Subject: Extra-long 200 µL filter tip

Hello,

Our pipettes with the cylindrical LTS shaft sell well to sequencing labs, but ordinary tips are too short for them. The pipette touches the vessel and carries one sample into the next. We need a sterile, single-use, extra-long filter tip, 5 million a year.

It draws 20 to 200 µL of water, buffer or ethanol at 4 to 40 °C, and the user must see the liquid. A full charge must stay at least 10 mm below the filter and not drip for 30 seconds. The point must reach the bottom of wells 5 mm wide and 65 mm deep, and of tubes 8 mm wide and 85 mm deep, with the pipette itself outside. When 0.1 N presses the point sideways against a wall, it should move less than 4 mm.

The shaft is nominally 5.9 mm in diameter, with a flat end and a 0.3 mm edge radius; measure one before tooling. It stands 8 mm clear of the ejector sleeve, which is 6.2 mm inside, 7.5 mm outside and strokes 2 mm. Users fit hundreds of tips a day, so we want at most 10 N to push one on and 5 N to eject it, after which it must fall off by itself. Some users ram the pipette down, so allow for 50 N.

Tips stand in our 96-place rack: a flat deck with 4.4 mm holes at 9 mm pitch, 85 mm free below it and 30 mm above. Keep the tip under 8 mm across, and under 0.6 g to limit waste. Packed racks are sterilised by irradiation at 25 kGy.

The maker is a plastics moulding shop. It can feed a mould only on its parting line, and walls under 0.25 mm are outside its usual practice.

Regards

# The design

**Where the length goes**

I measure heights from the orifice. The rack allows 85 mm below its deck and 30 mm above. The narrow wells want a slim tip for 65 mm, and the pipette must stay above an 85 mm tube. I rest the tip on the deck at 75 mm and make it 102 mm long. The shaft goes in 8 mm, so its end stops at 94 mm, 9 mm clear of the deepest tube.

Hanging the tip by its rim fails: over 100 mm would hang in 85 mm of room, and the socket would not pass a 4.4 mm hole. The support must therefore sit partway down. A solid collar from 75 mm to the socket would add about 0.14 g to a 0.51 g tip and break the 0.6 g limit. Eight lengthwise ribs do the job instead, 5.7 mm across at the deck and 6.3 mm at the top. Outside the hole, each rib end bears on about 0.65 x 0.5 mm. A 50 N push on a racked tip gives 50 / 2.6 = 19 MPa there, against a yield of about 30 MPa for polypropylene.

**Room for 200 µL in a slim tube**

The shank grows from 3.0 mm at 20 mm height to 4.2 mm at the deck, which leaves 0.1 mm a side in the rack hole. Its wall is 0.5 mm. Below it a steeper nose runs down to a 1.0 mm point. Nose and shank hold 200 µL at a height of 58 mm. A single straight cone from point to deck would fill to about 70 mm and, being thinner all the way down, would bend more.

The orifice is 0.5 mm. Drawing 200 µL in one second takes 1 m/s through it, which costs ½ρv² = 0.005 bar. Half the bore would cost sixteen times that and stretch the air cushion that meters the volume. The wall at the point is 0.25 mm, the shop's usual limit.

**Gripping a cylinder lightly**

This is the hard part. The simplest socket is a plain tight bore. With a 0.25 mm wall and 0.075 mm of squeeze on the diameter, the pressure is Etδ/R² = 1400 x 0.25 x 0.0375 / 3.1² = 1.37 MPa. Over 8 mm of shaft that makes 203 N of grip, and 41 N to slide at a friction of 0.2. No thumb will do that all day.

So only one narrow bead grips the shaft. A ring load on a thin tube gives about 35 N of radial grip. The shelf close below stiffens the sleeve, so I carry 43 N as an estimate to be tested. Sliding then takes 43 x 0.2 = 8.6 N, and climbing the bead about 15% more, 9.9 N.

The sleeve beside the bead is 0.25 mm thick over the lowest 3 mm. A 0.5 mm wall would roughly triple the force. A 0.23 mm wall would grip about 12% more lightly, but it lies outside the shop's practice and would still not bring ejection down to 5 N.

The bead could stand near the mouth or near the floor. Near the mouth, the ejector would have to push about 7 mm to free it, and it strokes 2 mm. With the crest 1.5 mm above the floor, the bead leaves the shaft's rounded edge after about 1.6 mm.

One bead alone lets a long tip rock. Its friction resists a moment of 2μNr/π = 16 N·mm, or 0.17 N at the point, but the loosest bead manages only 0.08 N. I add a support band 0.9 mm under the mouth, 5.97 mm in diameter. It has 0.07 mm of play, so it guides without gripping and the freed tip drops from an upright pipette. When the bead gives, the band stops the point after 0.6 mm.

The socket floor is a flat shelf, which is the stop. Pushing harder adds no grip. At 50 N its contact ring sees about 10 MPa. Above, the mouth flares to 6.5 mm to catch the shaft, and the 7.1 mm rim leaves the ejector a flat ring 0.3 mm wide.

**Stopping aerosol**

A porous plug, 3.7 mm in diameter and 3.5 mm long, sits with its lower end at 84 mm, 26 mm above a full charge. I considered wedging it straight into the tapered shank. That bore changes by 0.08 mm over the plug's length, which would use up most of the 0.1 mm squeeze. I give it a straight 3.6 mm seat instead, ending in a small conical ledge. If the plug's stiffness is about 150 MPa, the squeeze gives 3.3 MPa on 34 mm² of side, so friction holds it with 3.3 x 34 x 0.2 = 22 N. Suction of 0.02 bar pulls with 0.02 N. No glue is needed.

**Materials and moulding**

The body is clear medical polypropylene, in a clarified grade that bears irradiation. Polystyrene is clearer but too brittle to be stretched over a shaft or off a core. At 5 million a year the body is injection moulded in a multi-cavity tool. The shop feeds on the parting line, so the mould parts at the thick shoulder under the socket, with two opposed gates there. The shank then fills without passing the thin socket, the core pin is loaded evenly, and the flow fronts should meet below the seal. Two jaws form the socket's outside under the rim.

Shank, bore and ribs taper so that they release. Bead and band are undercuts on the core, and must stretch 2.6% and 3.0% to spring off it. That is why both are shallow, with sloped flanks.

The plug is a foam of ultra-high molecular weight polyethylene. A weighed charge of powder is shut in a plate pocket and heated to 180 °C, so that the grains fuse where they touch and the pores stay open. The pocket wants a plain cylinder. Nothing is bought in.

**Assembly**

The moulded body stands mouth up on its rib ends. The plug drops through the socket, the funnel centres it, and a flat pin presses it down to the ledge. After checks of height and airflow, the tips are racked, wrapped and irradiated.

**Check against the brief**

The model still has the hard bead. The softer ring and the shallower socket called for below have yet to be drawn, and they hold up release for tooling.

- Reach: met. The tip is 4.0 mm wide at 65 mm height, in a 5 mm well, and 6.0 mm at 85 mm, in an 8 mm tube, and the shaft's end stays at 94 mm.
- Rack: met, with 75 of 85 mm below the deck and 27 of 30 mm above.
- Width: met, 7.1 mm at the rim and about 7.3 mm over the gate stubs, against 8 mm.
- Mass: met, 0.51 g of the 0.6 g allowed.
- Moulding walls: met, as the thinnest, at the sleeve and at the point, are 0.25 mm.
- Air under the filter: met, 26 mm where 10 mm is asked.
- Liquids and visibility: met; the body is clear, and polypropylene bears water, buffer and ethanol at 4 to 40 °C.
- Sideways movement: to be tested. Bending gives about 2 mm, or 2.6 mm in warm, softer plastic; the widest band adds 0.9 mm, 3.5 mm in all, but the give of the thin socket and of the softer ring comes on top.
- 50 N push: met for a straight push, with 19 MPa at the rib ends when all eight bear; a slanting push loads some ribs more and is to be tested.
- Push-on, 10 N: missed at the tightest bead, though the nominal one takes 9.9 N. Bead and band hold ±0.04 mm, so the squeeze runs from 0.035 to 0.115 mm and push-on from 5 to 15 N. The cure for ejection serves here too: 5 N of sliding and 15% for the climb make 5.8 N.
- Ejection, 5 N: missed. It is 8.6 N nominal and up to 13 N. Reaching 5 N would need a 0.044 mm squeeze, which leaves 0.004 mm on the loosest tip. I keep the squeeze for the seal's sake, so the bead must become a ring of softer plastic that slides at 5 N or less at its tightest, moulded by itself, as the shop cannot feed one inside the socket, and snapped into a groove with 0.25 mm of wall behind it. Its hardness, friction, hold and release, and whether the core still springs out of the grooved socket, have to be worked out and tested, and it costs a second mould and one more step of assembly.
- Release within 2 mm: to be tested with the softer ring; the hard bead lets go after about 1.7 mm at its tightest. The band keeps at least 0.03 mm of play, so the tip falls from an upright pipette; from a slanted one it may bind, which is to be tested.
- Dripping, aerosol and irradiation: to be tested.

Weak spots remain. All grip forces rest on an assumed friction and on the nominal shaft, which must be measured before the socket core is ground. The tightest plug puts about 27 MPa of hoop stress into its seat, close to yield. Before release the plug's stiffness must be measured, irradiated seats checked for cracks and creep, and the tolerances of plug and seat tightened if the stress proves too high. The jaws leave two faint seams on the socket and the gates two small stubs. With the shaft seated, the rim just touches the ejector sleeve, so a socket moulded too deep would meet the sleeve before the shelf stops the shaft. Its depth must still be redrawn below 8 mm by its moulding tolerance; the gap this leaves, up to twice that tolerance, comes out of the 0.3 mm of ejector stroke that the hard bead leaves. The tip cannot be autoclaved, because the plug would soften.

design.py (build123d, millimetres) builds the pieces and their assembly, and ends with product, the parts list, where each made piece names the folder of its shop programs. Its other words: bodies: what moves as one, the first standing still; joins: how the copies of a body hold; order: each copy with the way it comes from, and how far; stands: false if it is held, hung or bolted down; yearly: how many are made in a year; spec: the ratings, loads, sizes and flows of such a product; tolerances: datums, sizes and fits that matter, by piece.

FILE: design.py
import math

from build123d import *


LENGTH = 102  # heights are from the orifice
LEAN = 45

# Nose and shank: 200 uL fill them to 58 mm, well under the filter
POINT_D = 1.0
ORIFICE_D = 0.5
NOSE_Z, NOSE_D = 20, 2.8
SHANK_LOW_D, SHANK_HIGH_D = 3.0, 4.2  # at the nose and at the rib ends
WALL = 0.5

# Neck: a funnel from the filter seat up to the socket's floor
FLARE_Z, NECK_D = 89, 5.2
THROAT_D = 4.4  # the opening in the stop shelf

# Ribs: their lower ends rest on the deck of the maker's own rack, round a hole of 4.4
RIBS = 8
RIB_Z = 75
RIB_LOW_D, RIB_HIGH_D = 5.7, 6.3
RIB_T, RIB_DRAFT = 0.5, 0.5  # thickness at the lower end, degrees a side
RIB_EDGE_R = 0.1

# Socket for the cylindrical 200 uL LTS pipette shaft, a maker's own fit; conical shafts take other tips
SHAFT_D = 5.9  # assumed, with an edge of R0.3; set it from a measured shaft
SOCKET_DEPTH = 8
SOCKET_HIGH_D = 6.7
RIM_D, RIM_H, RIM_BEVEL = 7.1, 0.7, 0.5
MOUTH_D = 6.5  # lead-in; it leaves the ejector a flat ring
CORNER_R = 0.15

# Seal: a bead in a thin sleeve, so that it grips lightly, and near the shelf, so that 2 mm of ejector stroke free it
SLEEVE_WALL, SLEEVE_H = 0.25, 3  # the wall that stretches, and its height above the shelf
SEAL_SQUEEZE = 0.075  # the bead's interference on the shaft
BEAD_H = 1.5  # the crest above the shelf
BEAD_LEAD, BEAD_RAMP = 0.6, 0.2  # its flanks: the shaft rides up the upper one, the mould's core up the lower

# Support band: a land under the mouth that keeps the tip from rocking on its bead
BAND_DEPTH, BAND_LAND = 0.9, 0.6
BAND_PLAY = 0.07  # it never grips, so the tip falls once the bead is free
RELIEF_D, BAND_RAMP = 6.15, 0.5  # the bore under the band, and the ramp up to it

# Filter plug of stiff sintered polyethylene: air passes through its 20 um pores, which are not drawn
FILTER_Z, FILTER_H = 84, 3.5
SEAT_D = 3.6  # a straight seat, which ends in a ledge under the plug
FILTER_SQUEEZE = 0.1  # holds the plug and seals round it
FILTER_EDGE = 0.25  # lead-in at both ends

SOCKET_TOL, FILTER_TOL = 0.04, 0.035  # plus or minus on the diameter: of bead and band, of seat and plug

SHELF_Z = LENGTH - SOCKET_DEPTH
SHOULDER_Z = SHELF_Z - WALL
SOCKET_LOW_D = SHAFT_D + 2 * SLEEVE_WALL
SOCKET_TOP_Z = LENGTH - RIM_H - RIM_BEVEL
BEAD_Z, BEAD_D = SHELF_Z + BEAD_H, SHAFT_D - SEAL_SQUEEZE
BAND_Z, BAND_D = LENGTH - BAND_DEPTH, SHAFT_D + BAND_PLAY
FILTER_D = SEAT_D + FILTER_SQUEEZE
SOCKET_TAPER = (SOCKET_HIGH_D - SOCKET_LOW_D) / (SOCKET_TOP_Z - SHOULDER_Z)
TAPER = (SHANK_HIGH_D - SHANK_LOW_D) / (RIB_Z - NOSE_Z)


def shank_r(z):
    return (SHANK_LOW_D + TAPER * (z - NOSE_Z)) / 2


def bore_r(z):
    return shank_r(z) - WALL


def sleeve(z):
    """The point of the socket's bore at z, along the thin sleeve."""
    return (SOCKET_LOW_D + SOCKET_TAPER * (z - SHOULDER_Z)) / 2 - SLEEVE_WALL, z


def ledge(r):
    """The point at r of the cone on which the plug's chamfer rests."""
    return r, FILTER_Z + FILTER_EDGE - (FILTER_D / 2 - r)


def corners(sketch, *points):
    return [sketch.vertices().sort_by_distance((r, z, 0))[0] for r, z in points]


def outside():
    """The tip's outer form with its ribs, solid."""
    with BuildPart() as form:
        with BuildSketch(Plane.XZ) as profile:
            shoulder = (NECK_D / 2, SHOULDER_Z), (SOCKET_LOW_D / 2, SHOULDER_Z)
            under_rim = (SOCKET_HIGH_D / 2, SOCKET_TOP_Z), (RIM_D / 2, LENGTH - RIM_H)
            with BuildLine():
                Polyline((0, 0), (POINT_D / 2, 0), (NOSE_D / 2, NOSE_Z), (SHANK_LOW_D / 2, NOSE_Z))
                shank = Line((SHANK_LOW_D / 2, NOSE_Z), (shank_r(FLARE_Z), FLARE_Z))
                TangentArc(shank @ 1, shoulder[0], tangent=shank % 1)
                Polyline(*shoulder, *under_rim, (RIM_D / 2, LENGTH), (0, LENGTH), (0, 0))
            make_face()
            fillet(corners(profile, shoulder[0], *under_rim), CORNER_R)
        revolve(axis=Axis.Z)
        # Ribs in opposite pairs, drafted on their sides and backs, rooted in the shoulder
        for angle in range(0, 180, 360 // RIBS):
            for z, across in ((RIB_Z, RIB_LOW_D), (SHOULDER_Z, RIB_HIGH_D)):
                with BuildSketch(Plane.XY.offset(z)):
                    RectangleRounded(across, RIB_T + 2 * (z - RIB_Z) * math.tan(math.radians(RIB_DRAFT)), RIB_EDGE_R, rotation=angle)
            loft(ruled=True)
    return form.part


def inside():
    """The passage from the orifice to the mouth: bore, filter seat, funnel, stop shelf, seal bead, support band, lead-in."""
    with BuildPart() as room:
        with BuildSketch(Plane.XZ) as profile:
            seat = ledge(bore_r(FILTER_Z)), ledge(SEAT_D / 2)
            shelf = (THROAT_D / 2, SHELF_Z), sleeve(SHELF_Z)
            roots = sleeve(BEAD_Z - BEAD_RAMP), sleeve(BEAD_Z + BEAD_LEAD)
            band = (RELIEF_D / 2, BAND_Z - BAND_LAND - BAND_RAMP), (BAND_D / 2, BAND_Z - BAND_LAND), (BAND_D / 2, BAND_Z)
            with BuildLine():
                Polyline((0, 0), (ORIFICE_D / 2, 0), (bore_r(NOSE_Z), NOSE_Z), *seat, (SEAT_D / 2, FLARE_Z))
                TangentArc((SEAT_D / 2, FLARE_Z), shelf[0], tangent=(0, 1))
                Polyline(*shelf, roots[0])
                for root, way in zip(roots, (-1, 1)):
                    TangentArc((BEAD_D / 2, BEAD_Z), root, tangent=(0, way))
                Polyline(roots[1], sleeve(SHELF_Z + SLEEVE_H), *band, (MOUTH_D / 2, LENGTH), (0, LENGTH), (0, 0))
            make_face()
            fillet(corners(profile, *seat, *shelf, *roots, *band), CORNER_R)
        revolve(axis=Axis.Z)
    return room.part


def make_body():
    with BuildPart() as body:
        add(outside())
        add(inside(), mode=Mode.SUBTRACT)
    return body.part


def make_filter():
    with BuildPart() as plug:
        with BuildSketch():
            Circle(FILTER_D / 2)
        extrude(amount=FILTER_H)
        chamfer(plug.edges().filter_by(GeomType.CIRCLE), FILTER_EDGE)
    return plug.part


POSE = Pos(0, 0, POINT_D / 2 * math.sin(math.radians(LEAN))) * Rot(0, LEAN, 0)
UP = list(Plane(POSE).z_dir)


def spot(z, r=0):
    return list((POSE * Pos(r, 0, z)).position)


if __name__ == "__main__":
    assembly = Compound(children=[
        POSE * make_body(),  # Body-1
        POSE * Pos(0, 0, FILTER_Z) * make_filter(),  # Filter-1
    ])

RIM_TOP = spot(LENGTH, (RIM_D + MOUTH_D) / 4)
SHELF = spot(SHELF_Z, (THROAT_D + SHAFT_D) / 4)
GRIP, FRICTION = 43, 0.2  # N of radial grip at the bead, in PP of 1400 MPa; dry on the shaft
SLIDING = GRIP * FRICTION
PUSH_ON = 1.15 * SLIDING  # while the shaft's edge climbs the bead
CLIMB = 0.3  # the shaft's travel from first touch to full grip
TOUCH = SOCKET_DEPTH - BEAD_H  # the shaft's travel until it meets the bead
product = {
    "name": "Extra-long 200 uL filter pipette tip",
    "yearly": 5_000_000,
    "pieces": {
        "Body": {"folder": "body", "material": "PP medical", "finish": "clear"},  # a clarified grade that bears sterilising by irradiation
        "Filter": {"folder": "filter", "material": "foam", "finish": "white plastic"},
    },
    "bodies": {"tip": ["Body-1", "Filter-1"]},
    "joins": [["Filter-1", "Body-1", "press"]],
    "order": [{"put": ["Body-1"]}, {"put": ["Filter-1"], "from": UP, "travel": LENGTH - FILTER_Z + 2}],
    "stands": False,
    "tolerances": {
        "Body": {"features": [{"at": [BEAD_D / 2, 0, BEAD_Z], "size": [-SOCKET_TOL, SOCKET_TOL]},
                              {"at": [BAND_D / 2, 0, BAND_Z - BAND_LAND / 2], "size": [-SOCKET_TOL, SOCKET_TOL]},
                              {"at": [SEAT_D / 2, 0, FILTER_Z + FILTER_H / 2], "size": [-FILTER_TOL, FILTER_TOL]}]},
        "Filter": {"features": [{"at": [FILTER_D / 2, 0, FILTER_H / 2], "size": [-FILTER_TOL, FILTER_TOL]}]},
    },
    "spec": {
        "grams": 0.51,
        "mates": [],  # the socket and the rack are a maker's own sizes
        "wetted": ["Body-1"],
        "meets": ["water", "ethanol"],
        "range_c": [4, 40],
        # Air passes the plug's pores; liquid fills only nose and shank
        "flows": [{"of": "air", "bar": 0.02, "in": spot(0.5), "out": spot(LENGTH - 0.5), "bore": ORIFICE_D}],
        "loads": [{"on": "Body-1", "newtons": 50, "way": [-v for v in UP], "at": SHELF}],  # a firm push on the shelf
        # The hand grips the pipette and works its plunger, and the rack holds the tip; "grip" and "hold" name where their forces reach it
        "acts": [
            {"act": "tip on", "mate": "cylindrical pipette shaft", "from": 0, "to": SOCKET_DEPTH, "grip": "Body-1", "at": SHELF, "hold": "Body-1",
             "by": ["friction of the seal bead on the shaft", "stop shelf"], "source": "worked",
             "curve": [[0, 0], [TOUCH, 0], [TOUCH + CLIMB / 2, PUSH_ON], [TOUCH + CLIMB, SLIDING], [SOCKET_DEPTH - 0.1, SLIDING], [SOCKET_DEPTH, PUSH_ON]]},
            {"act": "lift", "mate": "tip rack", "from": 0, "to": RIB_Z, "grip": "Body-1", "at": spot(LENGTH - SOCKET_DEPTH / 2),
             "by": ["weight"], "source": "worked", "curve": [[0, 0.005], [RIB_Z, 0.005]]},
            {"act": "touch off", "mate": "vessel wall", "from": 0, "to": 2, "grip": "Body-1", "at": spot(0),
             "by": ["bending of the shank"], "source": "worked", "curve": [[0, 0], [2, 0.1]]},
            {"act": "tip eject", "mate": "cylindrical pipette shaft", "from": 0, "to": SOCKET_DEPTH, "grip": "Body-1", "at": RIM_TOP,
             "by": ["friction of the seal bead on the shaft"], "source": "worked",
             "curve": [[0, 0], [0.1, SLIDING], [BEAD_H - CLIMB, SLIDING], [BEAD_H, 0], [SOCKET_DEPTH, 0]]},
        ],
    },
}
